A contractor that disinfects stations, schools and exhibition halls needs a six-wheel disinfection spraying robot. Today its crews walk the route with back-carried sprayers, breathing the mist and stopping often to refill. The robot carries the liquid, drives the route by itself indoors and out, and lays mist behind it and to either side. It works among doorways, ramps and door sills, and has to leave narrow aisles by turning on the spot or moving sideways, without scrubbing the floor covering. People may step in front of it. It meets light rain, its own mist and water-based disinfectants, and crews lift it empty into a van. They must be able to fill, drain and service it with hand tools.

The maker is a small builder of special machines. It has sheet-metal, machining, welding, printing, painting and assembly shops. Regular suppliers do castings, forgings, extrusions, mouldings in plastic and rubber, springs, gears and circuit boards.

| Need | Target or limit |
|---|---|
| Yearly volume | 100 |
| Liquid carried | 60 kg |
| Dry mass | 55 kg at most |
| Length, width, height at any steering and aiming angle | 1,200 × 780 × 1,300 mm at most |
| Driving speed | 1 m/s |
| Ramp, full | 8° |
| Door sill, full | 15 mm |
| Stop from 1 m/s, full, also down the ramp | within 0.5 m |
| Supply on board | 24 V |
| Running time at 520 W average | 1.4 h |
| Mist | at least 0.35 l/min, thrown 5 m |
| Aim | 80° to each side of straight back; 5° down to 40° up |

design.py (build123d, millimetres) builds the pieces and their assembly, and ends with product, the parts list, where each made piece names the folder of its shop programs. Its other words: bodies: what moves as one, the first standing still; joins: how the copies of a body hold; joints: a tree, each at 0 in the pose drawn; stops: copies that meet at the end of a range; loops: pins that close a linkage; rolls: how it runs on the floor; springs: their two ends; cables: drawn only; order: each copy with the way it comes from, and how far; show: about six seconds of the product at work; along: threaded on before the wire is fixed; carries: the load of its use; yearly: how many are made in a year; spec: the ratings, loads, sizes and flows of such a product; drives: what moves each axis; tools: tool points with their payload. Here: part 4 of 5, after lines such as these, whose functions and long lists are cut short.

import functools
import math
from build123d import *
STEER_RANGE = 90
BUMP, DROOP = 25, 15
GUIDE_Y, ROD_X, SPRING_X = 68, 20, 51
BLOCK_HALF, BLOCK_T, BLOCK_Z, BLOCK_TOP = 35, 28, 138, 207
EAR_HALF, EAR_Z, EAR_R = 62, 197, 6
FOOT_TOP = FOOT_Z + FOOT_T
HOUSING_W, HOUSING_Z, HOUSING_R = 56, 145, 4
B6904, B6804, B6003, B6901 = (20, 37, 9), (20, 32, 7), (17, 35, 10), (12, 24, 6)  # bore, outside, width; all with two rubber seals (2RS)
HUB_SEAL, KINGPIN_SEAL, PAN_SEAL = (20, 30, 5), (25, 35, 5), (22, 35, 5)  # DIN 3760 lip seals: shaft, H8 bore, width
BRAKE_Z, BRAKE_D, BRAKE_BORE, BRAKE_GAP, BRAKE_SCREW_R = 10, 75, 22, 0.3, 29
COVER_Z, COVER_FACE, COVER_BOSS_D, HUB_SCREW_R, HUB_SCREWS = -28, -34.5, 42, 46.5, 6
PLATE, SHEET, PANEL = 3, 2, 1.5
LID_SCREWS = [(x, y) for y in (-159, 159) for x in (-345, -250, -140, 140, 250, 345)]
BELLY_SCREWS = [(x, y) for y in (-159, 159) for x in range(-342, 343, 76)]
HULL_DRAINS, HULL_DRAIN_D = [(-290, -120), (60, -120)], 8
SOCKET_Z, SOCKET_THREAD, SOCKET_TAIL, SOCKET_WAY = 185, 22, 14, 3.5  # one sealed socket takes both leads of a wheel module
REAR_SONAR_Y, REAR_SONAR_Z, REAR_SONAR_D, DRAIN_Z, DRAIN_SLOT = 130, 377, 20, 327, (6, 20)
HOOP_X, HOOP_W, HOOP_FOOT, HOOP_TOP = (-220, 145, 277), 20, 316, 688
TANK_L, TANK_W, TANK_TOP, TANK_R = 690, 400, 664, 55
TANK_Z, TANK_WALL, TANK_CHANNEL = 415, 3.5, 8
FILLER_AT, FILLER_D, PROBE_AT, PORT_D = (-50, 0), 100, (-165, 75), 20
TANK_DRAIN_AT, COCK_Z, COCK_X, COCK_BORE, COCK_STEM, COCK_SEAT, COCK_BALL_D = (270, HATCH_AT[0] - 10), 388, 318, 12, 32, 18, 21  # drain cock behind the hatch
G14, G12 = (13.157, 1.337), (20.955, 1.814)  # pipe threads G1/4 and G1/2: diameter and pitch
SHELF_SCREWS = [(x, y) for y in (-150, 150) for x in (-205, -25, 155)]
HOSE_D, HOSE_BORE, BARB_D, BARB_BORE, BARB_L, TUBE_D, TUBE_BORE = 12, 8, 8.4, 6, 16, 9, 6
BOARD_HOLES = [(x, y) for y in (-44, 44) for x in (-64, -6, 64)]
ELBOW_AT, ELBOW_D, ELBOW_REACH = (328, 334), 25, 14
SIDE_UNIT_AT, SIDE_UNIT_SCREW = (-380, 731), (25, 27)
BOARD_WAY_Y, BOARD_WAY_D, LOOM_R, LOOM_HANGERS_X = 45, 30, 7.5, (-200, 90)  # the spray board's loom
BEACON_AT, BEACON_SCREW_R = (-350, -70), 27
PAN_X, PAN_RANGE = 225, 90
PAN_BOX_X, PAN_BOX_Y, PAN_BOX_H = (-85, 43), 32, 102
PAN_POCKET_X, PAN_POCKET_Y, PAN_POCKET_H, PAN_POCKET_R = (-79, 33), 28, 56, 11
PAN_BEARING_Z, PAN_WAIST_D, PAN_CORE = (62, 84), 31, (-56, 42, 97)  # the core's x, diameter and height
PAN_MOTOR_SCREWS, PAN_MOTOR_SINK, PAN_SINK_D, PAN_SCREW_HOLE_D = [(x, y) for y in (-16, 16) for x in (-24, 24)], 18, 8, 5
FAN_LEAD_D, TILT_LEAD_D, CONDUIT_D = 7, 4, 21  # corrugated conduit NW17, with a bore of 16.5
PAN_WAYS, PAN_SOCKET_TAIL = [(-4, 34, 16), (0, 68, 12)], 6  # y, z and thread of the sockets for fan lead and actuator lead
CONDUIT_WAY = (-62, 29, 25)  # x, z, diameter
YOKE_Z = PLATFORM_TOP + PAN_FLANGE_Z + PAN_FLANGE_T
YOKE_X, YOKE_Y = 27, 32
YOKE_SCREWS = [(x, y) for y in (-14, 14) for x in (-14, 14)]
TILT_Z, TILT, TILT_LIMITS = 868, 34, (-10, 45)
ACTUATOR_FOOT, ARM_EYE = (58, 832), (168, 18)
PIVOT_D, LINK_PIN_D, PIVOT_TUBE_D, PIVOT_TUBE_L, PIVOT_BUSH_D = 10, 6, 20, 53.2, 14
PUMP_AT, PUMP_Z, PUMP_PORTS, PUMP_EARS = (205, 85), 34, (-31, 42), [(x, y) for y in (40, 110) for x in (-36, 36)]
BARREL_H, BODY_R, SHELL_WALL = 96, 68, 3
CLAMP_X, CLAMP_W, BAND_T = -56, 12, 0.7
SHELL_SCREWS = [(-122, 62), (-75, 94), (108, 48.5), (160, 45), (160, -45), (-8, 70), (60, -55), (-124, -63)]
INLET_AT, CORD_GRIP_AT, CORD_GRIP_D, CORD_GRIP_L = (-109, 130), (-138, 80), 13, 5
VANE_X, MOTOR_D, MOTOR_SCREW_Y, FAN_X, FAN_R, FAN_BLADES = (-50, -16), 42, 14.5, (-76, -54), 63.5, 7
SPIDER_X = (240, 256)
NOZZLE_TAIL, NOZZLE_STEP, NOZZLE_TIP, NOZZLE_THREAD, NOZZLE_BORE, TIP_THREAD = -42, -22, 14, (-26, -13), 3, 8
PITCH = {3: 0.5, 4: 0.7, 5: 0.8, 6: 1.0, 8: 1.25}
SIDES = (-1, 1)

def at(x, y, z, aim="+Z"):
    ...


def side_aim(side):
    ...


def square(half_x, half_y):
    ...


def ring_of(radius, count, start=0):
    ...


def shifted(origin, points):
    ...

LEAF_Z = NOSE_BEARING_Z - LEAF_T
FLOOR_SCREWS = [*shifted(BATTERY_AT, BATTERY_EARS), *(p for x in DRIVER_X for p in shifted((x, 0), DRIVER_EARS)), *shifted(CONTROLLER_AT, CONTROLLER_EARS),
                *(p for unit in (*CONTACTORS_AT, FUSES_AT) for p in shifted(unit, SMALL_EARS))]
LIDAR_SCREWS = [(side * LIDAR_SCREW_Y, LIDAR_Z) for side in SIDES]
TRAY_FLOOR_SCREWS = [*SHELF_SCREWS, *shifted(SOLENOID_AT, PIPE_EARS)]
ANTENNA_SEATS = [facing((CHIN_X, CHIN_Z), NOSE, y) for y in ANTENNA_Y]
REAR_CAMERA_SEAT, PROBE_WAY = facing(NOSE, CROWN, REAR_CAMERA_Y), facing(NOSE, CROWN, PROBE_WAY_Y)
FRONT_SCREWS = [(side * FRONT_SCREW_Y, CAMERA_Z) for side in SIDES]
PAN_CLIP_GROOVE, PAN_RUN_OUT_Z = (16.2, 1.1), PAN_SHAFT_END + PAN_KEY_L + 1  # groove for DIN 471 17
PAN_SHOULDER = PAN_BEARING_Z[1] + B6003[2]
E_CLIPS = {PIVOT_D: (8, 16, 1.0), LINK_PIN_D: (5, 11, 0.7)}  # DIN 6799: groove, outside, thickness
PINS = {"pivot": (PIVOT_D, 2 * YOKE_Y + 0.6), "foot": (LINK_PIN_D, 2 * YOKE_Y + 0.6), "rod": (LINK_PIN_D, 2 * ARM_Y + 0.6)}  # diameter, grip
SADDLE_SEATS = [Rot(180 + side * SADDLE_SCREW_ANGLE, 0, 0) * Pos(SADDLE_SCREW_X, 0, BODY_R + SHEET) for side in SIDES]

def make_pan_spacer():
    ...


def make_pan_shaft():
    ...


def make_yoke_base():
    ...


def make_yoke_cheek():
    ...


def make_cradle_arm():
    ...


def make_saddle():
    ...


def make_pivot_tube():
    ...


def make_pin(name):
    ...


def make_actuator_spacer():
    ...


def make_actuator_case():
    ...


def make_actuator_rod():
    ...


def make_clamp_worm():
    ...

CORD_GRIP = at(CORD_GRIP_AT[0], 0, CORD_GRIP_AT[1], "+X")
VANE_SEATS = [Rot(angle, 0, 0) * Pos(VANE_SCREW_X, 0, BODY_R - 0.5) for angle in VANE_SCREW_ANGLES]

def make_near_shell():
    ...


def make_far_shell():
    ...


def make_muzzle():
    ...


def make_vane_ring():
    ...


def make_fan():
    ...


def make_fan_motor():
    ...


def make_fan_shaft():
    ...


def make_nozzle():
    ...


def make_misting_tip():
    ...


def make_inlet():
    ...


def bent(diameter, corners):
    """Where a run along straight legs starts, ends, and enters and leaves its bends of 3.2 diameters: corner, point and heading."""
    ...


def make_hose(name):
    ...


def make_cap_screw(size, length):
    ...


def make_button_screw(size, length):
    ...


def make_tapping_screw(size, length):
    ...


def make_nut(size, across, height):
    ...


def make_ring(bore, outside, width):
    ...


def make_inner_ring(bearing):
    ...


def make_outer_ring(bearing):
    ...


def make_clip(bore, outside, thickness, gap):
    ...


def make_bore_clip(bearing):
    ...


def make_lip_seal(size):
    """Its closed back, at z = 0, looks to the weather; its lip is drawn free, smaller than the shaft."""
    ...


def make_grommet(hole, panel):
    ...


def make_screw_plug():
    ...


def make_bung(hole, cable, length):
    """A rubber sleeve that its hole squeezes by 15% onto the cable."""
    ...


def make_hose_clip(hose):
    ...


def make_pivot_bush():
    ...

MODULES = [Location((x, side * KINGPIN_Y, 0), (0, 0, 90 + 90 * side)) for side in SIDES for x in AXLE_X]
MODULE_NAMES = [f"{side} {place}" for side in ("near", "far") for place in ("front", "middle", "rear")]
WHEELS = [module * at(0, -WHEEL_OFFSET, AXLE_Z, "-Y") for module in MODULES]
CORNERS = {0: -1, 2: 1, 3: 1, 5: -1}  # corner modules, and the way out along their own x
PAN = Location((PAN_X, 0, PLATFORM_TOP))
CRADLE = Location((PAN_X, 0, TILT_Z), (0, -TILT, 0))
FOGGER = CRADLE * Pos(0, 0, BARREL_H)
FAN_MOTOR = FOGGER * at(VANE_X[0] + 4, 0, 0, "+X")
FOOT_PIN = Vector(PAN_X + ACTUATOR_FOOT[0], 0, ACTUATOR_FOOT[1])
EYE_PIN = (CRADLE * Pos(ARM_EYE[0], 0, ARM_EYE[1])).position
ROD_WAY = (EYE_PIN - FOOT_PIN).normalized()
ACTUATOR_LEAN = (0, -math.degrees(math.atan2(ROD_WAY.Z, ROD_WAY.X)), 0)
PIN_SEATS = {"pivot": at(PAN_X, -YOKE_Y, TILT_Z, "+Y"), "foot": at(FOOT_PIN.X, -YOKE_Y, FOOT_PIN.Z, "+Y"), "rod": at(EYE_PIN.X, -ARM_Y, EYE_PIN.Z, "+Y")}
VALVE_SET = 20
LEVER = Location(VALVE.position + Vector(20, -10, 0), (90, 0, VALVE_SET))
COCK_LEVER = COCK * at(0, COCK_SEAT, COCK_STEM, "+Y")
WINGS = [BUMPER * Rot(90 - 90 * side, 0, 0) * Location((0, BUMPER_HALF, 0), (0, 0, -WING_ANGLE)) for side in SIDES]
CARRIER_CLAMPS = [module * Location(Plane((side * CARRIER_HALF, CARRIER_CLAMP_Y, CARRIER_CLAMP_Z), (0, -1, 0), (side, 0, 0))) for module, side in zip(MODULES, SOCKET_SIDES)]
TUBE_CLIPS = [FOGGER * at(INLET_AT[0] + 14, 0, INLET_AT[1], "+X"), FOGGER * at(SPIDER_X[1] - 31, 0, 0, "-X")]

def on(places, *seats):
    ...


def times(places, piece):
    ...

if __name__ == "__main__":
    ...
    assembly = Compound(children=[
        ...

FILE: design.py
        PAN * at(CONDUIT_WAY[0], -PAN_BOX_Y, CONDUIT_WAY[1], "-Y") * make_bung(CONDUIT_WAY[2], CONDUIT_D, 6),  # Conduit bung-1
        *times(on([PAN], *(at(*p, PAN_BOX_H - PAN_MOTOR_SINK) for p in PAN_MOTOR_SCREWS)), make_cap_screw(4, 35)),  # Pan motor screw
        *times(on([PAN], *(at(*p, PAN_BOX_H) for p in PAN_MOTOR_SCREWS)), make_screw_plug()),  # Screw plug
        PAN * at(0, 0, PAN_BOX_H, "-Z") * make_lip_seal(PAN_SEAL),  # Pan seal-1
        *times(on([PAN], *(at(0, 0, z) for z in PAN_BEARING_Z)), make_outer_ring(B6003)),  # Pan bearing outer
        *times(on([PAN], *(at(0, 0, z) for z in PAN_BEARING_Z)), make_inner_ring(B6003)),  # Pan bearing inner
        PAN * Pos(0, 0, PAN_BEARING_Z[0] + B6003[2]) * make_pan_spacer(),  # Pan spacer-1
        PAN * Pos(0, 0, PAN_SHOULDER + 0.05) * make_bore_clip(B6003),  # Pan bore circlip-1
        PAN * make_pan_shaft(),  # Pan shaft-1
        PAN * Pos(0, 0, PAN_BEARING_Z[0] - 1.05) * make_clip(PAN_CLIP_GROOVE[0], 21, 1, 2.5),  # Pan circlip-1
        Location((PAN_X, 0, 0)) * make_yoke_base(),  # Yoke base-1
        *times([at(PAN_X, y, 0) for y in (PLATE - YOKE_Y, YOKE_Y)], make_yoke_cheek()),  # Yoke cheek
        *times([at(*p, YOKE_Z + PLATE) for p in shifted((PAN_X, 0), YOKE_SCREWS)], make_cap_screw(4, 8)),  # Yoke screw
        PIN_SEATS["pivot"] * make_pin("pivot"),  # Pivot pin-1
        PIN_SEATS["foot"] * make_pin("foot"),  # Foot pin-1
        PIN_SEATS["rod"] * make_pin("rod"),  # Rod pin-1
        PIN_SEATS["pivot"] * Pos(0, 0, PINS["pivot"][1]) * make_clip(*E_CLIPS[PIVOT_D], 6.5),  # Pivot clip-1
        *times([PIN_SEATS[name] * Pos(0, 0, PINS[name][1]) for name in ("foot", "rod")], make_clip(*E_CLIPS[LINK_PIN_D], 4.1)),  # Pin clip
        *times([at(FOOT_PIN.X, side * 12.2, FOOT_PIN.Z, side_aim(side)) for side in SIDES], make_actuator_spacer()),  # Actuator spacer
        Location(FOOT_PIN, ACTUATOR_LEAN) * make_actuator_case(),  # Tilt actuator-1
        Location(EYE_PIN, ACTUATOR_LEAN) * make_actuator_rod(),  # Actuator rod-1
        CRADLE * make_cradle_arm(),  # Cradle arm-1
        CRADLE * at(0, -PIVOT_TUBE_L / 2, 0, "+Y") * make_pivot_tube(),  # Pivot tube-1
        *times([CRADLE * at(0, side * PIVOT_TUBE_L / 2, 0, side_aim(side)) for side in SIDES], make_pivot_bush()),  # Pivot bush
        FOGGER * make_saddle(),  # Saddle-1
        *times(on([FOGGER], *SADDLE_SEATS), make_tapping_screw(3.5, 13)),  # Saddle screw
        FOGGER * at(CLAMP_X - CLAMP_W / 2, 0, 0, "+X") * make_ring(2 * (BODY_R + SHEET), 2 * (BODY_R + SHEET + BAND_T), CLAMP_W),  # Clamp band-1
        FOGGER * Pos(CLAMP_X, 0, 0) * make_clamp_worm(),  # Clamp worm-1
        FOGGER * make_near_shell(),  # Near shell-1
        FOGGER * make_far_shell(),  # Far shell-1
        *times([FOGGER * at(x, 5, z, "+Y") for x, z in SHELL_SCREWS], make_tapping_screw(2.9, 13)),  # Shell screw
        FOGGER * make_muzzle(),  # Muzzle-1
        FOGGER * at(SPIDER_X[1], 0, 0, "+X") * make_nozzle(),  # Nozzle-1
        FOGGER * at(SPIDER_X[1] + NOZZLE_TIP, 0, 0, "+X") * make_misting_tip(),  # Misting tip-1
        FOGGER * at(SPIDER_X[0], 0, 0, "-X") * make_ring(10.5, 20, 2),  # Nozzle washer-1
        FOGGER * at(SPIDER_X[0] - 2, 0, 0, "-X") * make_nut(10, 16, 5),  # Nozzle nut-1
        FOGGER * at(INLET_AT[0], 0, INLET_AT[1], "-X") * make_inlet(),  # Inlet-1
        FOGGER * make_hose("feed"),  # Feed tube-1
        *times(TUBE_CLIPS, make_hose_clip(TUBE_D)),  # Tube clip
        FOGGER * CORD_GRIP * make_grommet(CORD_GRIP_D, CORD_GRIP_L),  # Cord grip-1
        FOGGER * make_vane_ring(),  # Vane ring-1
        *times(on([FOGGER], *VANE_SEATS), make_tapping_screw(3.5, 13)),  # Vane screw
        FAN_MOTOR * make_fan_motor(),  # Fan motor-1
        FAN_MOTOR * make_fan_shaft(),  # Fan shaft-1
        *times([FOGGER * at(VANE_X[0], side * MOTOR_SCREW_Y, 0, "-X") for side in SIDES], make_button_screw(4, 10)),  # Fan motor screw
        FOGGER * make_fan(),  # Fan-1
        FOGGER * at(FAN_X[0], 0, 0, "-X") * make_ring(6.4, 12, 1.6),  # Fan washer-1
        FOGGER * at(FAN_X[0] - 1.6, 0, 0, "-X") * make_nut(6, 10, 7),  # Fan nut-1
    ])


# ---------------------------------------------------------------- The product
def made(name, material, finish, **more):
    return {name: {"folder": name.lower().replace(" ", "_"), "material": material, "finish": finish, **more}}


def bought(what, *names, **more):
    return {name: {"bought": what, **more} for name in names}


def thread(male, size, pitch, start, end):
    return {"male": male, "d": size, "pitch": pitch, "from": list(start), "to": list(end)}


def stud(size, pitch, start, end):
    return [thread(True, size, pitch, (0, 0, start), (0, 0, end))]


def m4_holes(points, start, end):
    return [thread(False, 4, PITCH[4], (x, y, start), (x, y, end)) for x, y in points]


def connector(name, poles, size, pitch, tail, grams):
    """A sealed socket and its angled plug, whose coupling nut screws onto the socket's nose."""
    return {**bought(f"keyed panel socket M{size}, {poles}, IP67", f"{name} socket", material="PA6-GF30", finish=DARK, grams=grams, threads=stud(size, pitch, 0, -tail) + stud(size - 2, 1, 3, 10)),
            **bought(f"keyed angled plug, {poles}, IP67", f"{name} plug", material="PA6-GF30", finish=DARK, grams=grams + 4, threads=[thread(False, size - 2, 1, (0, 0, 4), (0, 0, 10))])}


def copies(name, last, first=1):
    return [f"{name}-{k}" for k in range(first, last + 1)]


def of(m, name, each=1):
    """The copies of a piece in module m."""
    return copies(name, (m + 1) * each, m * each + 1)


def way(place, local=(0, 0, 1)):
    return list((place * Pos(*local)).position - place.position)


def point(place, *local):
    return list((place * Pos(*local)).position)


SHEET_ALLOY, BAR_ALLOY, BOX_ALLOY, STAINLESS, STEEL = "aluminium 5052-H32", "aluminium 6061-T6", "aluminium 6063-T6", "stainless steel 303", "mild steel S235"
WETTED = "stainless steel 316"
BLACK, WHITE, BLUE, ANODISED, DARK = "#17181a paint", "#e6e8e1 paint", "#0a74a8 paint", "black anodised", "#1b1b1d plastic"
STEERING_SERVO = "steering servo gearmotor 42 mm 24 V 40 W IP65, 50:1 planetary, power-off brake 0.15 Nm, multi-turn absolute encoder and CAN driver"
WHEEL_BRAKE = "permanent-magnet power-off brake 75 x 14 with armature on a leaf spring, 24 V 6 W, 4 Nm"
PIECES = {}

for entry in [
    *(made(name, SHEET_ALLOY, BLACK) for name in ("Hull", "Hull front", "Hull rear", "Hull lid", "Belly pan", "Deck", "Yoke base", "Yoke cheek")),
    made("Lamp bracket", "structural steel S355", BLACK),
    *(made(name, SHEET_ALLOY, "#3a3c40 paint") for name in ("Front cover", "End cover")),
    *(made(name, "foam", "black rubber") for name in ("Lid gasket", "Belly gasket", "End gasket")),
    *(made(name, SHEET_ALLOY, WHITE) for name in ("Tray", "Rear cover", "Hatch", "Tower side", "Tower back", "Tower hood", "Platform")),
    made("Side rail", BAR_ALLOY, WHITE),
    *(made(name, SHEET_ALLOY, "aluminium") for name in ("Shelf", "Block backing", "Bumper backing")),
    *(made(name, BOX_ALLOY, WHITE) for name in ("Hoop post", "Hoop bar", "Tower stay")),
    *(made(name, BOX_ALLOY, BLACK) for name in ("Bumper bar", "Bumper wing")),
    *(made(name, BAR_ALLOY, ANODISED) for name in ("Post", "Guide block", "Foot plate", "Carrier plate", "Steering housing", "Leg", "Hub", "Hub cover", "Pan housing")),
    *(made(name, BAR_ALLOY, "aluminium") for name in ("Kingpin spacer", "Pan spacer")),
    made("Hub cap", BAR_ALLOY, "#35332f anodised"),
    *(made(name, STAINLESS, "stainless steel") for name in ("Kingpin", "Axle", "Pan shaft", "Pivot pin")),
    *(made(name, STEEL, BLACK) for name in ("Cradle arm", "Saddle", "Pivot tube")),
    *(made(name, "PA12", BLUE) for name in ("Near shell", "Far shell", "Muzzle")),
    made("Vane ring", "PA12", DARK),
    made("Nozzle", WETTED, "stainless steel"),
    made("Inlet", "PP", "#d9b23a plastic"),
    made("Guide rod", "hardened shaft steel", "chrome"),
    made("Spring", "spring steel", "zinc steel"),
    made("Tyre", "rubber NR", "black rubber"),
    made("Tank pad", "foam", "#d8d8d4 rubber"),
    made("Tank", "HDPE", "#e4e2ec plastic"),
    made("Actuator spacer", "acetal (POM)", DARK),
    made("Spray board", "FR4", "green plastic"),
    bought("CLINCH M5", "Hull nut", "Belly nut", "Deck nut", "Tray front nut"),
    bought("CLINCH M4", "End nut", "Tray side nut", "Hatch nut", "Hood nut", "Computer nut", "Pump nut"),
    bought("STANDOFF M3x8", "Standoff"),
    # Every machine screw and plain nut is set with medium threadlocker, which is not listed among the joins
    bought("ISO7380 M3x6", "Board screw"), bought("ISO7380 M3x5", "Brake screw"),
    bought("ISO7380 M3x10", "Hub screw", finish="blackened steel"),
    bought("ISO7380 M4x6", "Rear screw", "Hatch screw", "Hood screw", finish="stainless steel"),
    bought("ISO7380 M4x8", "Computer screw", "Side screw", "Beacon screw", "Sensor screw", finish="stainless steel"),
    bought("ISO7380 M4x8", "End screw", "Carrier clip screw", finish="blackened steel"), bought("ISO7380 M4x10", "Pump screw", "Fan motor screw", finish="blackened steel"),
    bought("ISO7380 M5x8", "Unit screw", "Belly screw", "Bracket screw", "Stay screw", finish="stainless steel"),
    bought("ISO7380 M5x10", "Lid screw", "Tray screw", finish="stainless steel"),
    bought("ISO7380 M5x12", "Hoop screw", "Rail screw", "Tower screw", "Platform screw", finish="stainless steel"),
    bought("ISO7380 M6x12", "Post screw", finish="stainless steel"),
    bought("ISO4762 M4x8", "Yoke screw"), bought("ISO4762 M4x30", "Gearbox screw"), bought("ISO4762 M4x35", "Pan motor screw"), bought("ISO4762 M4x50", "Leg clip screw", finish="blackened steel"),
    bought("ISO4762 M5x12", "Pan foot screw"), bought("ISO4762 M8x25", "Block screw"),
    bought("ISO4762 M6x12", "Bar screw", finish="blackened steel"),
    bought("ISO4762 M6x16", "Bumper screw", "Rod top screw", "Rod foot screw", finish="blackened steel"),
    bought("TAPPING 2.9x13", "Shell screw"), bought("TAPPING 3.5x13", "Saddle screw", "Vane screw"),
    bought("ISO7040 M6", "Damper nut", "Lamp nut", "Fan nut"),
    bought("ISO4035 M16x1.5", "Axle nut", finish="blackened steel"), bought("ISO4035 M12x1.5", "Camera nut"), bought("ISO4035 M10x1", "Nozzle nut", finish="stainless steel"),
    bought("ISO4035 M6x0.75", "Antenna nut"),
    bought("ISO7089 M10", "Nozzle washer", finish="stainless steel"), bought("ISO7089 M6", "Fan washer"),
    bought("ISO7089 M5", "Lid washer", "Belly washer", "End washer", finish="stainless steel"),
    bought("spring pin ISO 8752 6 x 24", "Leg dowel", material="stainless spring steel 301", finish="stainless steel", grams=3),
    bought("DIN6799 8", "Pivot clip"), bought("DIN6799 5", "Pin clip"),
    bought("ball bearing 6904-2RS, 20 x 37 x 9", "Kingpin bearing outer", material="bearing steel 100Cr6", finish="steel", grams=23),
    bought("ball bearing 6904-2RS, 20 x 37 x 9", "Kingpin bearing inner", material="bearing steel 100Cr6", finish="steel", grams=14),
    bought("BEARING 6804", "Cover bearing outer", "Cover bearing inner"),
    bought("BEARING 6901", "Hub bearing outer", "Hub bearing inner"),
    bought("BEARING 6003", "Pan bearing outer", "Pan bearing inner"),
    bought("circlip DIN 471 20 x 1.2", "Kingpin circlip", material="spring steel", finish="blackened steel", grams=2),
    bought("circlip DIN 472 37 x 1.5", "Housing circlip", material="spring steel", finish="blackened steel", grams=4, flexible=True),
    bought("circlip DIN 472 22 x 1", "Bush circlip", material="stainless spring steel 301", finish="stainless steel", grams=1, flexible=True),
    bought("hollow dowel 10 x 7 for M8", "Block dowel", material="steel C45", finish="zinc steel", grams=1),
    bought("shim ring 12 x 15.5, from a set of 0.2 to 0.8", "Brake shim", material="spring steel", finish="steel"),
    bought("bearing disc spring 20.2 x 25.6 x 0.5, 1.2 high, 300 N at 0.8", "Preload spring", material="spring steel", finish="blackened steel", flexible=True),
    bought("ORING 86x1", "Hub O-ring", material="rubber NBR"),
    *(bought("lip seal DIN 3760 AS {} x {} x {}".format(*size), name, material="rubber FKM", finish="black rubber", grams=5)
      for name, size in (("Hub seal", HUB_SEAL), ("Kingpin seal", KINGPIN_SEAL), ("Pan seal", PAN_SEAL))),
    bought("circlip DIN 472 35 x 1.5", "Pan bore circlip", material="spring steel", finish="blackened steel", grams=3, flexible=True),
    bought("circlip DIN 471 17 x 1", "Pan circlip", material="spring steel", finish="blackened steel", grams=1),
    # The rivet nuts are drawn without their sunk head and their bulge
    bought("blind rivet nut M5, reduced head", "Post rivet nut", "Bar rivet nut", material="stainless steel 304", finish="stainless steel", grams=2, threads=[thread(False, 5, 0.8, (0, 0, 0), (0, 0, 11))]),
    bought("panel nut M22 x 1", "Panel nut", "Socket nut", material="PA6", finish=DARK, grams=2, threads=[thread(False, 22, 1, (0, 0, 0), (0, 0, 5))]),
    bought("gland lock nut M20 x 1.5", "Sonar nut", material="PA6", finish=DARK, grams=2, threads=[thread(False, REAR_SONAR_D, 1.5, (0, 0, 0), (0, 0, 5))]),
    bought("gland lock nut M25 x 1.5", "Elbow nut", material="PA6", finish=DARK, grams=3, threads=[thread(False, ELBOW_D, 1.5, (0, 0, 0), (0, 0, 5))]),
    bought("conduit elbow M25 for 21 mm conduit", "Conduit elbow", material="PA6", finish=DARK, grams=26, threads=stud(ELBOW_D, 1.5, 0, -9)),
    *(connector(*words) for words in (("Module", "19-pole, 5 x 16 A", SOCKET_THREAD, 1, SOCKET_TAIL, 16), ("Fan", "4-pole, 2 x 20 A", PAN_WAYS[0][2], 1.5, PAN_SOCKET_TAIL, 8),
                                      ("Tilt", "5-pole, 4 A", PAN_WAYS[1][2], 1.5, PAN_SOCKET_TAIL, 5))),
    bought("rubber grommet 22 x 1.5", "Tower grommet", material="rubber EPDM", finish="black rubber"),
    bought("rubber grommet 30 x 1.5", "Loom grommet", material="rubber EPDM", finish="black rubber"),
    bought("slit sealing insert 22 for four cables", "Front riser seal", material="rubber EPDM", finish="black rubber"),
    bought("slit sealing insert 22 for three cables", "Rear riser seal", material="rubber EPDM", finish="black rubber"),
    bought("snap-in duckbill drain 8", "Hull drain", material="silicone", finish="black rubber"),
    bought("rubber plug 8 x 6", "Screw plug", material="rubber EPDM", finish="black rubber"),
    bought("self-adhesive rubber angle 12 x 3.5 x 1", "Near capping", "Far capping", material="rubber EPDM", finish="#e6e8e1 rubber"),
    bought("self-adhesive closed-cell EPDM sponge strip 6 x 4", "Eave seal", material="foam", finish="black rubber"),
    bought("rubber grommet 20 x 4", "Probe grommet", material="rubber EPDM", finish="black rubber"),
    bought("rubber grommet 12 x 3", "Bumper grommet", material="rubber EPDM", finish="black rubber"),
    bought("rubber grommet 12 x 1.5", "Lead grommet", material="rubber EPDM", finish="black rubber"),
    bought("rubber cord grip 13 x 5", "Cord grip", material="rubber EPDM", finish="black rubber"),
    bought("rubber grommet 30 x 3", "Lid grommet", material="rubber EPDM", finish="black rubber"),
    bought("rubber grommet 30 x 3.5", "Deck grommet", material="rubber EPDM", finish="black rubber"),
    *(bought(f"rubber cord grip {size}", name, material="rubber EPDM", finish="black rubber")
      for name, size in (("Axle bung", "8 x 6"), ("Conduit bung", "25 x 21"))),
    bought("silicone grommet sleeve 5 x 5", "Phase bush", material="silicone", finish="#d8d8d4 rubber"),
    bought("silicone grommet sleeve 3 x 9", "Brake lead bush", material="silicone", finish="#d8d8d4 rubber"),
    bought("rigid conduit 25 x 1.5, 95 long", "Riser pipe", material="PVC", finish=DARK),
    bought("EPDM hose 8 x 12", "Outlet hose", "Suction hose", material="rubber EPDM", finish="black rubber"),
    bought("braided EPDM tube 6 x 9, 10 bar", "Feed tube", material="rubber EPDM", finish="black rubber"),
    bought("ear clamp 12", "Hose clip", material="stainless steel 304", finish="stainless steel", grams=2),
    bought("ear clamp 9", "Tube clip", material="stainless steel 304", finish="stainless steel", grams=1),
    bought("self-adhesive cable clamp for two 7 mm cables", "Elbow clamp", material="PA6", finish=DARK, grams=3),
    bought("self-adhesive cable clamp 5", "Lamp lead clamp", material="PA6", finish=DARK, grams=2),
    bought("self-adhesive cable clamp 12 and 5", "Line clip", material="PA6", finish=DARK, grams=4),
    bought("self-adhesive cable hanger 23", "Loom hanger", material="PA6", finish=DARK, grams=3),
    bought("P-clip 6 for M4", "Leg clip", "Carrier clip", material="PA6", finish=DARK, grams=1),
    bought("spacer 4.5 x 9 x 40", "Clip spacer", material=BAR_ALLOY, finish=ANODISED),
    bought("cable tie 4.5 x 200", "Conduit tie", material="PA6", finish=DARK, flexible=True),
    bought("rubber buffer ring 12 x 22 x 6", "Buffer", material="rubber NR", finish="black rubber"),
    bought("ribbed tube plug 20 x 20", "Tube plug", material="HDPE", finish=DARK, grams=2),
    bought("safety edge 20 x 30, 720 long with two mitred corners, two-channel, 20 overtravel", "Safety edge", material="rubber EPDM", finish="black rubber", grams=210),
    bought("self-aligning linear ball bushing 12 x 22 x 32, stainless balls, two wipers, C0 1290 N", "Upper bush", "Lower bush", material="stainless steel 420", finish=DARK, grams=21),
    bought("flanged bronze bush 10 x 14 x 14", "Pivot bush", material="sintered bronze", finish="bronze"),
    bought("oil damper 14 mm, 45 stroke", "Damper tube", material=BAR_ALLOY, finish=ANODISED, grams=28, threads=stud(8, 1.25, 0, -9)),
    bought("oil damper 14 mm, 45 stroke", "Damper rod", material="stainless steel 304", finish="chrome", grams=20, threads=stud(6, 1, 8, 19)),
    bought(STEERING_SERVO, "Steering motor", material=BAR_ALLOY, finish=ANODISED, grams=540),
    bought(STEERING_SERVO, "Steering output", material="steel C45", finish="steel", grams=40),
    bought("frameless outrunner motor 86 x 18, 24 V 80 W", "Stator", material="electrical steel M270-35A", finish="copper", grams=430),
    bought("frameless outrunner motor 86 x 18, 24 V 80 W", "Magnet ring", material=STEEL, finish="steel", grams=170),
    bought(WHEEL_BRAKE, "Brake body", material=STEEL, finish="zinc steel", grams=240),
    bought(WHEEL_BRAKE, "Brake armature", material=STEEL, finish="zinc steel", grams=60),
    bought(WHEEL_BRAKE, "Brake spring", material="spring steel", finish="blackened steel", grams=6, flexible=True),
    bought("magnetic ring encoder 5 V with commutation signals", "Encoder board", material="FR4", finish="green plastic", grams=10),
    bought("magnetic ring encoder 5 V with commutation signals", "Code ring", material="stainless steel 420", finish="steel", grams=5),
    bought("ultrasonic sensor 19 mm, aluminium case with lug, 5 V", "Corner sonar", material=BAR_ALLOY, finish=ANODISED, grams=18),
    bought("ultrasonic sensor M20, 5 V", "Rear sonar", material="ABS", finish="#e6e8e1 plastic", grams=12, threads=stud(20, 1.5, 0, -15)),
    bought("LiFePO4 battery 25.6 V 30 Ah, 100 A, 150 A for 10 s, with protection board and thermistor", "Battery", material="ABS", finish="#2a4f8f plastic", grams=6300),
    bought("two-channel servo driver 24 V, 2 x 15 A, 50 A supply terminals, two fused 8 A servo outputs, brake outputs, CAN", "Wheel driver", material=BAR_ALLOY, finish=ANODISED, grams=420),
    bought("motion controller 24 V 5 W with IMU, CAN, Ethernet switch, precharge and safety controller", "Motion controller", material=BAR_ALLOY, finish="aluminium", grams=260),
    bought("DC contactor 24 V 150 A with mirror contact", "Contactor", material="PA6-GF30", finish=DARK, grams=190),
    bought("blade fuse block 8-way 32 V 150 A with two feeds and a negative bus", "Fuse block", material="PA6-GF30", finish="#a02020 plastic", grams=130),
    bought("main switch and breaker 32 V 100 A, with a fused 10 A tap", "Main breaker", material="PA6-GF30", finish=DARK, grams=80, threads=stud(22, 1, 0, -12)),
    bought("charge socket 29 V 10 A with fuse and cap", "Charge socket", material="PA6-GF30", finish=DARK, grams=40, threads=stud(22, 1, 0, -12)),
    bought("emergency stop button 22 mm, two channels, 24 V", "Stop button", material="PA6", finish="#c8201e plastic", grams=45, threads=stud(22, 1, 0, -12)),
    bought("hold-to-run push button 22 mm IP67, 24 V 5 A", "Release button", material="PA6", finish=DARK, grams=25, threads=stud(22, 1, 0, -12)),
    bought("pump strainer 80 mesh with screw-off bowl, G1/4 swivel stud and 8 mm barb", "Strainer", material="PP", finish=DARK, grams=45, threads=stud(*G14, 0, -9)),
    bought("solenoid valve 24 V 5 W, normally shut, 8 mm barbs", "Solenoid valve", material="PP", finish="#d8d8d4 plastic", grams=110),
    bought("self-priming diaphragm pump 24 V 30 W, 4 bar, with bypass", "Pump", material="PP", finish=DARK, grams=620, threads=[thread(False, *G14, (x, 0, PUMP_Z), (x - math.copysign(11, x), 0, PUMP_Z)) for x in PUMP_PORTS]),
    bought("hollow-cone misting tip 0.8 mm, M6, 0.4 l/min at 4 bar", "Misting tip", material=WETTED, finish="stainless steel", threads=stud(6, 1, 0, -6)),
    bought("grooved clevis pin 6 x 68", "Foot pin", material=STAINLESS, finish="stainless steel"),
    bought("grooved clevis pin 6 x 34", "Rod pin", material=STAINLESS, finish="stainless steel"),
    bought("angle ball valve G1/4 with barb", "Metering valve", material=WETTED, finish="stainless steel", grams=70, threads=stud(*G14, 0, -9)),
    bought("angle ball valve G1/4 with barb", "Valve lever", material="PA6", finish="#e8641a plastic", grams=8),
    bought("weld-in tank neck 110 mm", "Filler neck", material="HDPE", finish="#e4e2ec plastic", threads=stud(110, 4, 12, 34)),
    bought("tank filler cap 110 mm, vented", "Filler cap", material="PP", finish="#b80f1e plastic", threads=[thread(False, 110, 4, (0, 0, 12), (0, 0, 34))]),
    bought("level probe 225 mm, 5 V, push-in", "Level probe", material="PP", finish="#d8d8d4 plastic", grams=40),
    bought("weld-in tank elbow, 8 mm barb", "Tank outlet", material="HDPE", finish="#e4e2ec plastic"),
    bought("weld-in tank elbow G1/2", "Tank drain", material="HDPE", finish="#e4e2ec plastic",
           threads=[thread(True, *G12, *((COCK_X - TANK_DRAIN_AT[0] + x, 0, COCK_Z - TANK_Z) for x in (-2, 12)))]),
    bought("ball valve G1/2 with 16 mm hose tail", "Drain cock", material="PP", finish="#3a3c40 plastic", threads=[thread(False, *G12, (0, 0, 0), (0, 0, 12))]),
    bought("ball valve G1/2 with 16 mm hose tail", "Cock lever", material="PP", finish="#e8641a plastic"),
    bought("LED work lamp 24 V 10 W", "Lamp", material="aluminium A380", finish=BLACK, grams=260, threads=stud(6, 1, 0, -12)),
    bought("LED beacon 24 V 3 W", "Beacon base", material="ABS", finish="#ece6d0 plastic", grams=130, threads=m4_holes(ring_of(BEACON_SCREW_R, 3), 0, 10)),
    bought("LED beacon 24 V 3 W", "Beacon lens", material="PC", finish="#f08200 plastic", grams=60),
    bought("depth camera 5 V 3 W", "Depth camera", material=BAR_ALLOY, finish="#8a8d92 paint", grams=75, threads=m4_holes([(0, y) for y, _ in FRONT_SCREWS], 0, 10)),
    bought("safety laser scanner 24 V 4 W IP65, 3 m field, two safety outputs and Ethernet", "Lidar", material="PC", finish=DARK, grams=250, threads=m4_holes([(0, y) for y, _ in LIDAR_SCREWS], 0, 9)),
    bought("rear camera 12 V 1 W", "Rear camera", material="ABS", finish=DARK, grams=45, threads=stud(12, 1.5, 0, -10)),
    bought("Wi-Fi antenna with bulkhead socket", "Antenna", material="ABS", finish=DARK, grams=14, threads=stud(6, 0.75, 0, -8)),
    bought("4G antenna with bulkhead socket", "Long antenna", material="ABS", finish="#dcd6e0 plastic", grams=22, threads=stud(6, 0.75, 0, -8)),
    bought("fanless navigation computer 12 V 20 W", "Computer", material=BAR_ALLOY, finish="aluminium", grams=750),
    bought("4G and Wi-Fi router 12 V 4 W IP54", "Router", material=BAR_ALLOY, finish=ANODISED, grams=140, threads=m4_holes(square(*SIDE_UNIT_SCREW), 0, 10)),
    bought("potted DC converter 24 V to 12 V 60 W IP67", "Converter", material=BAR_ALLOY, finish="aluminium", grams=180, threads=m4_holes(square(*SIDE_UNIT_SCREW), 0, 10)),
    bought("worm gear motor 24 V 15 W with absolute encoder, self-locking", "Pan motor", material="zinc", finish="zinc steel", grams=340, threads=m4_holes(PAN_MOTOR_SCREWS, PAN_POCKET_H, PAN_POCKET_H - 10)),
    bought("worm gear motor 24 V 15 W with absolute encoder, self-locking", "Pan output", material="steel C45", finish="steel", grams=20),
    bought("linear actuator 24 V 12 W, 200 N, 65 stroke, potentiometer and end switches", "Tilt actuator", material=BAR_ALLOY, finish=ANODISED, grams=190),
    bought("linear actuator 24 V 12 W, 200 N, 65 stroke, potentiometer and end switches", "Actuator rod", material=BAR_ALLOY, finish=ANODISED, grams=30),
    bought("brushless motor 42 mm 24 V 350 W with built-in driver and 90 C thermal switch on its case", "Fan motor", material=BAR_ALLOY, finish="aluminium", grams=360, threads=m4_holes([(0, side * MOTOR_SCREW_Y) for side in SIDES], 0, 8)),
    bought("brushless motor 42 mm 24 V 350 W with built-in driver and 90 C thermal switch on its case", "Fan shaft", material="steel C45", finish="steel", grams=22, threads=stud(6, 1, -29, -41)),
    bought("axial impeller 127 mm, seven blades on an aluminium hub with 8 H7 bore and flat, balanced to G6.3, 15000 rpm", "Fan", material="PA6-GF30", finish=DARK, grams=55),
    bought("worm-drive band clamp 130-150", "Clamp band", material="stainless steel 304", finish="stainless steel", flexible=True),
    bought("worm-drive band clamp 130-150", "Clamp worm", material="stainless steel 304", finish="stainless steel", grams=14),
]:
    PIECES.update(entry)

X, Y, Z = [1, 0, 0], [0, 1, 0], [0, 0, 1]
BACK_X, BACK_Y, DOWN = [-1, 0, 0], [0, -1, 0], [0, 0, -1]
BARREL, BREECH = way(FOGGER, X), way(FOGGER, BACK_X)
BODIES, JOINS, JOINTS, STOPS, SPRINGS, DRIVES = {"frame": ["Hull-1"]}, [], [], [], [], []


def join(kind, host, *others):
    JOINS.extend([other, host, kind] for other in others)


def put(names, source, travel):
    return {"put": [names] if isinstance(names, str) else names, "from": source, "travel": travel}


def put_inside(names, source, travel):
    """Copies that are lowered into the open hull, and then go home from source."""
    return {"put": names, "path": [[travel * v for v in source], [0, 0, 130]]}


def opened(*names):
    """Circlips and the band are opened to go on; ear clamps are slid onto their hose first and then pinched."""
    return {"put": list(names), "in_place": "opened"}


def threaded(*hoses):
    return {"put": list(hoses), "in_place": "threaded"}


def group(name, steps, source, travel):
    return [{"group": name, "steps": steps}, put(f"@{name}", source, travel)]


def bearing(name, k):
    return [f"{name} bearing outer-{k}", f"{name} bearing inner-{k}"]


def module_steps(m):
    """Bodies, joints and order of one wheel module."""
    n, name, place = m + 1, MODULE_NAMES[m], MODULES[m]
    inboard, outboard, beside = way(place, Y), way(place, BACK_Y), way(CARRIER_CLAMPS[m])
    corner = [list(CORNERS).index(m) + 1] if m in CORNERS else []
    sonar, cap = [f"Corner sonar-{k}" for k in corner], [f"Hub cap-{k}" for k in corner]
    BODIES[f"{name} carrier"] = [*sonar, *(c for piece, each in (("Carrier plate", 1), ("Steering housing", 1), ("Steering motor", 1), ("Gearbox screw", 4), ("Kingpin bearing outer", 2), ("Guide rod", 2),
                                 ("Housing circlip", 1), ("Kingpin seal", 1), ("Carrier clip", 1), ("Carrier clip screw", 1), ("Rod top screw", 2), ("Rod foot screw", 2),
                                 ("Foot plate", 1), ("Buffer", 2), ("Damper tube", 2)) for c in of(m, piece, each))]
    BODIES[f"{name} leg"] = [*of(m, "Kingpin bearing inner", 2), *(f"{piece}-{n}" for piece in ("Leg", "Kingpin", "Kingpin spacer", "Leg dowel", "Kingpin circlip", "Steering output", "Axle", "Axle nut", "Stator",
                             "Axle bung", "Phase bush", "Brake lead bush", "Encoder board", "Brake body", "Brake shim", "Preload spring", "Cover bearing inner", "Hub bearing inner",
                             "Clip spacer", "Leg clip", "Leg clip screw"))]
    BODIES[f"{name} wheel"] = [*cap, *of(m, "Hub screw", HUB_SCREWS), *of(m, "Brake screw", 3),
                               *(f"{piece}-{n}" for piece in ("Hub", "Hub cover", "Hub O-ring", "Hub seal", "Magnet ring", "Code ring", "Brake spring", "Tyre", "Cover bearing outer", "Hub bearing outer"))]
    BODIES[f"{name} armature"] = [f"Brake armature-{n}"]
    JOINTS.extend([
        {"name": f"{name} suspension", "type": "slide", "on": "frame", "moves": f"{name} carrier", "at": point(place, 0, GUIDE_Y, BLOCK_TOP), "axis": Z, "range": [-DROOP, BUMP]},
        {"name": f"{name} steering", "type": "hinge", "on": f"{name} carrier", "moves": f"{name} leg", "at": point(place, 0, 0, HOUSING_Z), "axis": Z, "range": [-STEER_RANGE, STEER_RANGE]},
        {"name": f"{name} drive", "type": "hinge", "on": f"{name} leg", "moves": f"{name} wheel", "at": list(WHEELS[m].position), "axis": Y},
        {"name": f"{name} brake", "type": "slide", "on": f"{name} wheel", "moves": f"{name} armature", "at": point(WHEELS[m], 0, 0, LEAF_Z), "axis": inboard, "range": [0, BRAKE_GAP],
         "flexes": f"Brake spring-{n}"}])
    STOPS.extend([{"joint": f"{name} suspension", "at": BUMP, "between": [f"Buffer-{2 * n}", f"Guide block-{n}"]},
                  {"joint": f"{name} suspension", "at": -DROOP, "between": [f"Carrier plate-{n}", f"Guide block-{n}"]},
                  {"joint": f"{name} brake", "at": 0, "between": [f"Brake armature-{n}", f"Brake spring-{n}"]},
                  {"joint": f"{name} brake", "at": BRAKE_GAP, "between": [f"Brake armature-{n}", f"Brake body-{n}"]}])
    SPRINGS.extend({"copy": copy, "from": [f"{name} carrier", point(place, side * SPRING_X, GUIDE_Y, FOOT_TOP)], "to": ["frame", point(place, side * SPRING_X, GUIDE_Y, EAR_Z)]}
                   for copy, side in zip(of(m, "Spring", 2), SIDES))
    DRIVES.extend([{"joint": f"{name} steering", "by": [f"Steering motor-{n}", f"Steering output-{n}"], "rated": 5, "peak": 12, "speed": 180, "brake": True},
                   {"joint": f"{name} drive", "by": [f"Stator-{n}", f"Magnet ring-{n}"], "rated": 2.5, "peak": 7.5, "speed": 920, "brake": True}])
    join("press", f"Guide block-{n}", *of(m, "Block dowel", 2))
    join("press", f"Carrier plate-{n}", *of(m, "Guide rod", 2))
    join("press", f"Steering housing-{n}", f"Kingpin seal-{n}")
    join("press", f"Kingpin-{n}", *of(m, "Kingpin bearing inner", 2))  # inner rings are light push fits on journals of nominal size
    join("glue", f"Leg-{n}", f"Kingpin-{n}")
    join("press", f"Leg-{n}", f"Leg dowel-{n}")
    join("press", f"Axle-{n}", f"Stator-{n}", f"Axle bung-{n}", f"Phase bush-{n}", f"Brake lead bush-{n}")
    join("glue", f"Axle-{n}", f"Encoder board-{n}", f"Brake body-{n}")
    join("press", f"Hub-{n}", f"Hub bearing outer-{n}", *cap)
    join("glue", f"Hub-{n}", f"Magnet ring-{n}", f"Tyre-{n}")
    join("press", f"Hub cover-{n}", f"Cover bearing outer-{n}", f"Hub seal-{n}")
    join("glue", f"Hub cover-{n}", f"Code ring-{n}")
    # The kingpin stands on its collar while a sleeve presses each inner ring home; the outer rings then slide into the housing
    kingpin = [put(f"Kingpin-{n}", Z, 10), put(bearing("Kingpin", 2 * n - 1), Z, 45), put(f"Kingpin spacer-{n}", Z, 35), put(bearing("Kingpin", 2 * n), Z, 20), opened(f"Kingpin circlip-{n}")]
    carrier = [put(f"Carrier plate-{n}", Z, 10), put(of(m, "Guide rod", 2), DOWN, 25), put(of(m, "Rod top screw", 2), Z, 25)]
    head = [put(f"Steering housing-{n}", Z, 10), put(f"Kingpin seal-{n}", DOWN, 10), *group(f"{name} kingpin", kingpin, Z, 120),
            put(f"Housing circlip-{n}", Z, 45), put(f"Leg-{n}", DOWN, 35), put(f"Leg dowel-{n}", inboard, 30),
            *group(f"{name} carrier", carrier, Z, 130), put([f"Steering motor-{n}", f"Steering output-{n}"], Z, 70), *(put(c, Z, 20) for c in sonar), put(of(m, "Gearbox screw", 4), Z, 40)]
    foot = [put(f"Foot plate-{n}", Z, 10), *(put([f"Damper tube-{k}", f"Damper rod-{k}"], Z, 20) for k in (2 * n - 1, 2 * n)), put(of(m, "Spring", 2), Z, 115)]
    axle = [put(f"Axle-{n}", Z, 10), put(f"Phase bush-{n}", way(WHEELS[m], Y), 14), put(f"Brake lead bush-{n}", way(WHEELS[m], BACK_Y), 14),
            put(f"Encoder board-{n}", outboard, 55), put(f"Stator-{n}", outboard, 50), put(f"Brake body-{n}", outboard, 25), put(f"Brake shim-{n}", outboard, 10), put(f"Preload spring-{n}", inboard, 55)]
    cover = [put(f"Hub cover-{n}", Z, 10), put(bearing("Cover", n), outboard, 20), put(f"Hub seal-{n}", inboard, 10), put(f"Code ring-{n}", outboard, 10), put(f"Hub O-ring-{n}", outboard, 10)]
    wheel = [put(f"Hub-{n}", Z, 10), put(f"Tyre-{n}", inboard, 55), put(bearing("Hub", n), inboard, 60), put([f"Brake armature-{n}", f"Brake spring-{n}"], inboard, 55),
             put(of(m, "Brake screw", 3), inboard, 58), put(f"Magnet ring-{n}", inboard, 45), *group(f"{name} axle", axle, inboard, 60),
             *group(f"{name} cover", cover, inboard, 55), put(of(m, "Hub screw", HUB_SCREWS), inboard, 15), *(put(c, outboard, 10) for c in cap)]
    block = [put(f"Guide block-{n}", Z, 10), put(of(m, "Lower bush", 2), Z, 72), put(of(m, "Upper bush", 2), Z, 40), put(of(m, "Bush circlip", 2), Z, 10), put(of(m, "Block dowel", 2), inboard, 10)]
    return [put(f"Module socket-{n}", outboard, 20), put_inside([f"Socket nut-{n}"], inboard, 35),
            *group(f"{name} guide", block, outboard, 20), put_inside([f"Block backing-{n}"], inboard, 35), put_inside(of(m, "Block screw", 2), inboard, 50),
            *group(f"{name} head", head, Z, 200), put(of(m, "Buffer", 2), DOWN, 20), *group(f"{name} foot", foot, DOWN, 125), put(of(m, "Rod foot screw", 2), DOWN, 25),
            put(of(m, "Damper nut", 2), Z, 15), *group(f"{name} hub motor", wheel, outboard, 45), put(f"Axle nut-{n}", inboard, 14), put(f"Axle bung-{n}", inboard, 14),
            put(f"Clip spacer-{n}", inboard, 20), put(f"Leg clip-{n}", inboard, 10), put(f"Leg clip screw-{n}", inboard, 55), put(f"Carrier clip-{n}", beside, 10), put(f"Carrier clip screw-{n}", beside, 12),
            put(f"Module plug-{n}", outboard, 12)]


def both_sides(name, each, travel, inward=False):
    """Copies that come from the near side, then those from the far side."""
    return [put(copies(name, each), Y if inward else BACK_Y, travel), put(copies(name, 2 * each, each + 1), BACK_Y if inward else Y, travel)]


def hoop_steps(k):
    posts, bar = of(k, "Hoop post", 2), f"Hoop bar-{k + 1}"
    join("weld", bar, *posts)
    join("glue", bar, f"Tank pad-{k + 1}")
    join("crimp", bar, *of(k, "Bar rivet nut", 2))
    nuts = [of(2 * k + j, "Post rivet nut", 3) for j in (0, 1)]
    for post, three in zip(posts, nuts):
        join("crimp", post, *three)
    return group(f"hoop {k + 1}", [put(bar, Z, 10), put(posts, DOWN, 30), put(nuts[0], BACK_Y, 15), put(nuts[1], Y, 15), put(of(k, "Bar rivet nut", 2), Z, 15), put(f"Tank pad-{k + 1}", DOWN, 10)], Z, 400)


UNITS, BELLY_NUTS, LID_NUTS = len(FLOOR_SCREWS), len(BELLY_SCREWS), len(LID_SCREWS)
join("weld", "Hull-1", "Hull front-1", "Hull rear-1")
join("press", "Hull-1", *copies("Hull nut", BELLY_NUTS + LID_NUTS))
join("snap", "Belly pan-1", *copies("Hull drain", len(HULL_DRAINS)))
join("press", "Belly pan-1", *copies("Belly nut", UNITS))
join("press", "Hull front-1", *copies("End nut", 4))
join("press", "Hull rear-1", *copies("End nut", 8, 5))
join("weld", "Bumper bar-1", *copies("Bumper wing", 2))
for k, seal in enumerate(("Front riser seal-1", "Rear riser seal-1"), 1):
    join("press", f"Bumper wing-{k}", f"Tube plug-{k}")
    join("press", f"Riser pipe-{k}", f"Lid grommet-{k}", f"Deck grommet-{k}", seal)
join("glue", "Bumper bar-1", "Safety edge-1")
join("press", "Deck-1", *copies("Deck nut", len(TRAY_FLOOR_SCREWS)))
join("press", "Tray-1", *copies("Tray front nut", 8), *copies("Tray side nut", 4))
for hose, clips, barbs in (("Outlet hose-1", copies("Hose clip", 2), ("Tank outlet-1", "Solenoid valve-1")), ("Suction hose-1", copies("Hose clip", 4, 3), ("Solenoid valve-1", "Strainer-1")),
                           ("Feed tube-1", copies("Tube clip", 2), ("Inlet-1", "Nozzle-1"))):
    join("press", hose, *barbs)  # stretched over barbs, which on bought units are drawn plain
    join("crimp", hose, *clips)
join("glue", "Tray-1", "Line clip-1", "Elbow clamp-1", *copies("Lamp lead clamp", 2))
join("glue", "Side rail-2", "Line clip-2")
join("glue", "Shelf-1", *copies("Loom hanger", len(LOOM_HANGERS_X)))
join("tie", "Hoop post-3", "Conduit tie-1")
join("press", "Rear cover-1", *copies("Hatch nut", 4))
join("weld", "Tank-1", "Filler neck-1", "Tank outlet-1", "Tank drain-1")  # spin welds
join("press", "Probe grommet-1", "Level probe-1")
join("weld", "Tower back-1", *copies("Tower side", 2), *copies("Tower stay", 2))
join("press", "Tower back-1", *copies("Computer nut", 4), *copies("Standoff", len(BOARD_HOLES)))
join("press", "Tower hood-1", *copies("Hood nut", 12))
join("glue", "Tower hood-1", "Eave seal-1", "Near capping-1", "Far capping-1")
join("press", "Platform-1", *copies("Pump nut", 4))
join("press", "Pan housing-1", *copies("Pan bearing outer", 2), "Pan seal-1", "Conduit bung-1", *copies("Screw plug", 4))
join("weld", "Yoke base-1", *copies("Yoke cheek", 2))
join("weld", "Cradle arm-1", "Saddle-1", "Pivot tube-1")
join("press", "Pivot tube-1", *copies("Pivot bush", 2))
join("clamp", "Clamp band-1", "Saddle-1")  # the band squeezes the fogger's shells into the saddle; its worm comes on it

LID = [put("Hull lid-1", Z, 10), put(copies("Post", 8), Z, 10), put(copies("Post screw", 8), DOWN, 25), put(copies("Lid grommet", 2), Z, 12)]
TRAY = [put("Tray-1", Z, 10), put(copies("Tray front nut", 8), X, 10), *both_sides("Tray side nut", 2, 10, True), put("Stop button-2", Y, 45), put("Panel nut-4", BACK_Y, 45)]
BELLY = [put("Belly pan-1", Z, 10), put(copies("Belly nut", UNITS), DOWN, 10), put(copies("Hull drain", len(HULL_DRAINS)), DOWN, 10), put("Belly gasket-1", Z, 10),
         put(copies("Belly washer", BELLY_NUTS), Z, 10), put(["Battery-1", *copies("Wheel driver", 3), "Motion controller-1", *copies("Contactor", 2), "Fuse block-1"], Z, 20), put(copies("Unit screw", UNITS), Z, 100)]
BUMPER_FRAME = [put("Bumper bar-1", Z, 10), *both_sides("Bumper wing", 1, 10), *(put(f"Tube plug-{k + 1}", way(wing, Y), 15) for k, wing in enumerate(WINGS)), put("Lead grommet-2", X, 12)]
SCANNER = [put("Front cover-1", Z, 10), put("Lidar-1", BACK_X, 10), put(copies("Sensor screw", 4, 3), X, 12)]
TANK = [put("Tank-1", Z, 10), put("Filler neck-1", Z, 15), put(["Tank outlet-1", "Tank drain-1"], DOWN, 10), put(["Drain cock-1", "Cock lever-1"], X, 15), put("Probe grommet-1", Z, 12),
        put("Level probe-1", Z, 235)]
REAR = [put("Rear cover-1", Z, 10), put(copies("Hatch nut", 4), BACK_X, 10), put(copies("Rear sonar", 2), X, 20), put(copies("Sonar nut", 2), BACK_X, 18)]
TOWER = [put("Tower back-1", Z, 10), *both_sides("Tower side", 1, 10), put(copies("Tower stay", 2), X, 10), put(["Tower grommet-1", "Loom grommet-1"], DOWN, 12), put("Lead grommet-1", way(PROBE_WAY), 12),
         put(copies("Standoff", len(BOARD_HOLES)), X, 15), put("Spray board-1", BACK_X, 60), put(copies("Board screw", len(BOARD_HOLES)), BACK_X, 50),
         put(["Antenna-1", "Antenna-2", "Long antenna-1"], way(ANTENNA_SEATS[0]), 12), put(copies("Antenna nut", 3), way(ANTENNA_SEATS[0], DOWN), 10),
         put("Rear camera-1", way(REAR_CAMERA_SEAT), 15), put("Camera nut-1", way(REAR_CAMERA_SEAT, DOWN), 12), put(copies("Computer nut", 4), DOWN, 10),
         put("Computer-1", Z, 160), put(copies("Computer screw", 4), Z, 60), put(["Router-1", "Converter-1"], BACK_X, 100), *both_sides("Side screw", 4, 12)]
HOOD = [put("Tower hood-1", Z, 10), *both_sides("Hood nut", 6, 10, True), put(["Beacon base-1", "Beacon lens-1"], Z, 10), put(copies("Beacon screw", 3), DOWN, 12),
        put(["Stop button-1", "Depth camera-1"], BACK_X, 45), put("Panel nut-3", X, 45), put(copies("Sensor screw", 2), X, 12), put("Eave seal-1", DOWN, 25)]
PAN_DRIVE = [put("Pan housing-1", Z, 10), put(bearing("Pan", 1), Z, 45), put("Pan spacer-1", Z, 35), put(bearing("Pan", 2), Z, 20), put("Pan bore circlip-1", Z, 10),
             put("Pan seal-1", Z, 10), put("Pan shaft-1", Z, 50), opened("Pan circlip-1"), put(["Pan motor-1", "Pan output-1"], DOWN, 75), put(copies("Pan motor screw", 4), Z, 60),
             put(copies("Screw plug", 4), Z, 15), put(["Fan socket-1", "Tilt socket-1"], BACK_X, 10), put("Conduit bung-1", BACK_Y, 14)]
PLATFORM = [put("Platform-1", Z, 10), put(copies("Pump nut", 4), DOWN, 10), *group("pan drive", PAN_DRIVE, Z, 10), put(copies("Pan foot screw", 4), DOWN, 20)]
BLOWER = [put("Vane ring-1", Z, 10), put(["Fan motor-1", "Fan shaft-1"], BARREL, 80), put(copies("Fan motor screw", 2), BREECH, 15), put("Fan-1", BREECH, 40), put("Fan washer-1", BREECH, 15), put("Fan nut-1", BREECH, 15)]
MUZZLE = [put("Muzzle-1", Z, 10), put("Nozzle-1", BARREL, 85), put("Nozzle washer-1", BREECH, 50), put("Nozzle nut-1", BREECH, 50), put("Misting tip-1", BARREL, 35)]
GUN = [put("Near shell-1", Z, 10), *group("blower", BLOWER, Y, 80), *group("muzzle", MUZZLE, Y, 50), put(["Inlet-1", "Cord grip-1"], Y, 20), threaded("Feed tube-1"), opened(*copies("Tube clip", 2)),
       put("Far shell-1", Y, 80), put(copies("Shell screw", len(SHELL_SCREWS)), Y, 60), *(put(f"Vane screw-{k + 1}", way(FOGGER * seat), 18) for k, seat in enumerate(VANE_SEATS))]
AIMED = [put("Cradle arm-1", Z, 10), put("Pivot tube-1", Y, 50), put("Saddle-1", way(FOGGER), 10), *both_sides("Pivot bush", 1, 15), *group("fogger", GUN, way(FOGGER), 60),
         *(put(f"Saddle screw-{k + 1}", way(FOGGER * seat), 18) for k, seat in enumerate(SADDLE_SEATS)), opened("Clamp band-1"), put("Clamp worm-1", BACK_Y, 10)]
ORDER = [
    put("Hull-1", Z, 10), put("Hull front-1", BACK_X, 10), put("Hull rear-1", X, 10),
    *({"put": copies("Hull nut", before + (k + 1) * count // 2, before + k * count // 2 + 1), "path": [[0, 0, lift], [0, -30 * side, 0], [0, 0, -6 * lift]]}
      for before, count, lift in ((0, BELLY_NUTS, 5), (BELLY_NUTS, LID_NUTS, -5)) for k, side in enumerate(SIDES)),
    put(copies("End nut", 4), X, 10), put(copies("End nut", 8, 5), BACK_X, 10), put("Bumper grommet-1", BACK_X, 12), put("Release button-1", Y, 35), put_inside(["Panel nut-5"], BACK_Y, 40),
    *(step for m in range(len(MODULES)) for step in module_steps(m)),
    put("End gasket-1", BACK_X, 10), put("End gasket-2", X, 10), put(copies("End washer", 4), BACK_X, 10), put(copies("End washer", 8, 5), X, 10),
    *group("scanner", SCANNER, BACK_X, 10), put("End cover-1", X, 10), put(copies("End screw", 4), BACK_X, 15), put(copies("End screw", 8, 5), X, 15),
    put(copies("Post", 10, 9), BACK_X, 10), *({"put": [f"Bumper backing-{k + 1}"], "path": [[8, 0, 0], [0, -30 * side, 0], [0, 0, 130]]} for k, side in enumerate(SIDES)),
    put(copies("Bumper screw", 2), X, 18), *group("bumper", BUMPER_FRAME, BACK_X, 60), put(copies("Bar screw", 2), BACK_X, 60),
    put("Safety edge-1", BACK_X, 60), put(["Main breaker-1", "Charge socket-1"], X, 40),
    *({"put": [f"Panel nut-{k + 1}"], "path": [[-40, 0, 0], [0, -30 * side, 0], [0, 0, 130]]} for k, side in enumerate(SIDES)),
    *group("belly", BELLY, DOWN, 100), put(copies("Belly screw", BELLY_NUTS), DOWN, 12),  # the hull is wired from above, before its lid goes on
    put("Lid gasket-1", Z, 10), put(copies("Lid washer", LID_NUTS), Z, 10), *group("lid", LID, Z, 40), put(copies("Lid screw", LID_NUTS), Z, 15),
    *group("deck", [put("Deck-1", Z, 10), put(copies("Deck nut", len(TRAY_FLOOR_SCREWS)), DOWN, 10)], Z, 30), *group("tray", TRAY, Z, 10), put(copies("Post screw", 16, 9), Z, 25),
    put(copies("Deck grommet", 2), Z, 14), put(["Tower grommet-2", "Loom grommet-2"], BACK_X, 12), put("Conduit elbow-1", BACK_Y, 15), put("Elbow nut-1", Y, 15),
    put([*copies("Riser pipe", 2), "Elbow clamp-1", *copies("Lamp lead clamp", 2)], Z, 100), put(["Front riser seal-1", "Rear riser seal-1"], Z, 15),
    *group("shelf", [put("Shelf-1", Z, 10), put(copies("Loom hanger", len(LOOM_HANGERS_X)), DOWN, 10)], Z, 150), put("Solenoid valve-1", Z, 150),
    *({"put": of(k, "Tray screw", len(SHELF_SCREWS) // 2), "path": [[0, 0, 15], [0, 45 * side, 0], [0, 0, 130]]} for k, side in enumerate(SIDES)),
    put(copies("Tray screw", len(TRAY_FLOOR_SCREWS), len(SHELF_SCREWS) + 1), Z, 15),
    *group("tank", TANK, Z, 110), threaded("Outlet hose-1"), opened(*copies("Hose clip", 2)), put("Filler cap-1", Z, 30), *(step for k in range(len(HOOP_X)) for step in hoop_steps(k)), *both_sides("Hoop screw", 6, 15),
    *both_sides("Side rail", 1, 10), *both_sides("Rail screw", 3, 15), put(copies("Line clip", 2), Z, 100),
    *group("tower", TOWER, BACK_X, 350), put(copies("Stay screw", 4), BACK_X, 40), put(copies("Tower screw", 2), Z, 15), *group("hood", HOOD, BACK_X, 240), *both_sides("Hood screw", 6, 12),

    put(["Near capping-1", "Far capping-1"], [-1, 0, 1], 15),
    put(copies("Lamp bracket", 2), BACK_X, 10), put(copies("Bracket screw", 4), BACK_X, 15), put(copies("Lamp", 2), Z, 20), put(copies("Lamp nut", 2), DOWN, 15),
    *group("platform", PLATFORM, Z, 20), put(copies("Platform screw", 4), Z, 15), opened("Conduit tie-1"), put("Pump-1", Z, 20), put(copies("Pump screw", 4), Z, 15),
    put("Strainer-1", BACK_X, 15), put(["Metering valve-1", "Valve lever-1"], X, 15), threaded("Suction hose-1"), opened(*copies("Hose clip", 4, 3)),
    *group("rear cover", REAR, X, 55), *both_sides("Rear screw", 2, 12), put("Hatch-1", X, 10), put(copies("Hatch screw", 4), X, 12),
    *group("yoke", [put("Yoke base-1", Z, 10), *both_sides("Yoke cheek", 1, 10)], Z, 10), put(copies("Yoke screw", 4), Z, 12), *group("cradle", AIMED, Z, 60), put("Pivot pin-1", BACK_Y, 75), put("Pivot clip-1", BACK_X, 12),
    put(["Tilt actuator-1", "Actuator rod-1"], X, 60), put(copies("Actuator spacer", 2), X, 25), put(["Foot pin-1", "Rod pin-1"], BACK_Y, 75), put(copies("Pin clip", 2), BACK_X, 10),
    put(["Fan plug-1", "Tilt plug-1"], BACK_X, 12), opened(*copies("Hose clip", 6, 5)),
]

BODIES.update({
    "turret": ["Pan shaft-1", "Pan output-1", "Pan circlip-1", *copies("Pan bearing inner", 2), "Yoke base-1", *copies("Yoke cheek", 2), *copies("Yoke screw", 4), "Pivot pin-1", "Pivot clip-1", "Foot pin-1", "Pin clip-1",
               *copies("Actuator spacer", 2)],
    "fogger": ["Cradle arm-1", "Saddle-1", "Pivot tube-1", *copies("Pivot bush", 2), *copies("Saddle screw", 2), "Clamp band-1", "Clamp worm-1", "Near shell-1", "Far shell-1", *copies("Shell screw", len(SHELL_SCREWS)),
               "Muzzle-1", "Nozzle-1", "Nozzle washer-1", "Nozzle nut-1", "Misting tip-1", "Inlet-1", "Feed tube-1", "Hose clip-6", *copies("Tube clip", 2), "Cord grip-1", "Vane ring-1", "Fan motor-1",
               *copies("Fan motor screw", 2), *copies("Vane screw", len(VANE_SEATS)), "Rod pin-1", "Pin clip-2"],
    "actuator": ["Tilt actuator-1"], "actuator rod": ["Actuator rod-1"], "fan": ["Fan shaft-1", "Fan-1", "Fan washer-1", "Fan nut-1"], "cap": ["Filler cap-1"], "lever": ["Valve lever-1"],
    "cock lever": ["Cock lever-1"]})


def pin_distance(tilt):
    return ((Location((PAN_X, 0, TILT_Z), (0, -tilt, 0)) * Pos(ARM_EYE[0], 0, ARM_EYE[1])).position - FOOT_PIN).length


def stroke(tilt):
    return round(pin_distance(tilt) - pin_distance(TILT), 1)


JOINTS += [
    {"name": "pan", "type": "hinge", "on": "frame", "moves": "turret", "at": [PAN_X, 0, YOKE_Z], "axis": Z, "range": [-PAN_RANGE, PAN_RANGE]},
    {"name": "tilt", "type": "hinge", "on": "turret", "moves": "fogger", "at": [PAN_X, 0, TILT_Z], "axis": BACK_Y, "range": [limit - TILT for limit in TILT_LIMITS]},
    {"name": "actuator swing", "type": "hinge", "on": "turret", "moves": "actuator", "at": list(FOOT_PIN), "axis": BACK_Y},
    {"name": "actuator stroke", "type": "slide", "on": "actuator", "moves": "actuator rod", "at": list(EYE_PIN), "axis": list(ROD_WAY), "range": [stroke(limit) for limit in TILT_LIMITS]},
    {"name": "fan", "type": "hinge", "on": "fogger", "moves": "fan", "at": list(FAN_MOTOR.position), "axis": BARREL},
    {"name": "filler", "type": "screw", "on": "frame", "moves": "cap", "at": [*FILLER_AT, TANK_TOP], "axis": Z, "pitch": 4, "range": [0, 2160], "comes_out": True},
    {"name": "metering", "type": "hinge", "on": "frame", "moves": "lever", "at": list(LEVER.position), "axis": BACK_Y, "range": [-VALVE_SET, 90 - VALVE_SET], "holds_by": ["Valve lever-1", "Metering valve-1"]},
    {"name": "drain", "type": "hinge", "on": "frame", "moves": "cock lever", "at": list(COCK_LEVER.position), "axis": BACK_Y, "range": [0, 90], "holds_by": ["Cock lever-1", "Drain cock-1"]},
]
DRIVES += [  # pan and tilt have no brake: their worm and their screw lock themselves
    {"joint": "pan", "by": ["Pan motor-1", "Pan output-1"], "rated": 4, "peak": 7, "speed": 20, "brake": True},
    {"joint": "actuator stroke", "by": ["Tilt actuator-1", "Actuator rod-1"], "rated": 200, "peak": 250, "speed": 12, "brake": True},
    {"joint": "fan", "by": ["Fan motor-1", "Fan shaft-1"], "rated": 0.2, "peak": 0.4, "speed": 84000},
]


# ---------------------------------------------------------------- Cables
def laid(diameter, corners, finish="black rubber", bodies=("frame",), place=Location()):
    """A cable along straight legs; bodies names the body at each corner, the last for all that follow."""
    marks = bent(diameter, [point(place, *corner) for corner in corners])
    return {"d": diameter, "finish": finish, "through": [[bodies[min(k, len(bodies) - 1)], list(p), list(heading)] for k, p, heading in marks]}


def looped(diameter, start, marks, end, finish="black rubber"):
    """A free loop through marks of (body, x, y, z), from the direction start to the direction end."""
    points = [Vector(mark[1:]) for mark in marks]
    ways = [start, *(list(((c - b).normalized() + (b - a).normalized()).normalized()) for a, b, c in zip(points, points[1:], points[2:])), end]
    return {"d": diameter, "finish": finish, "through": [[mark[0], list(p), heading] for mark, p, heading in zip(marks, points, ways)]}
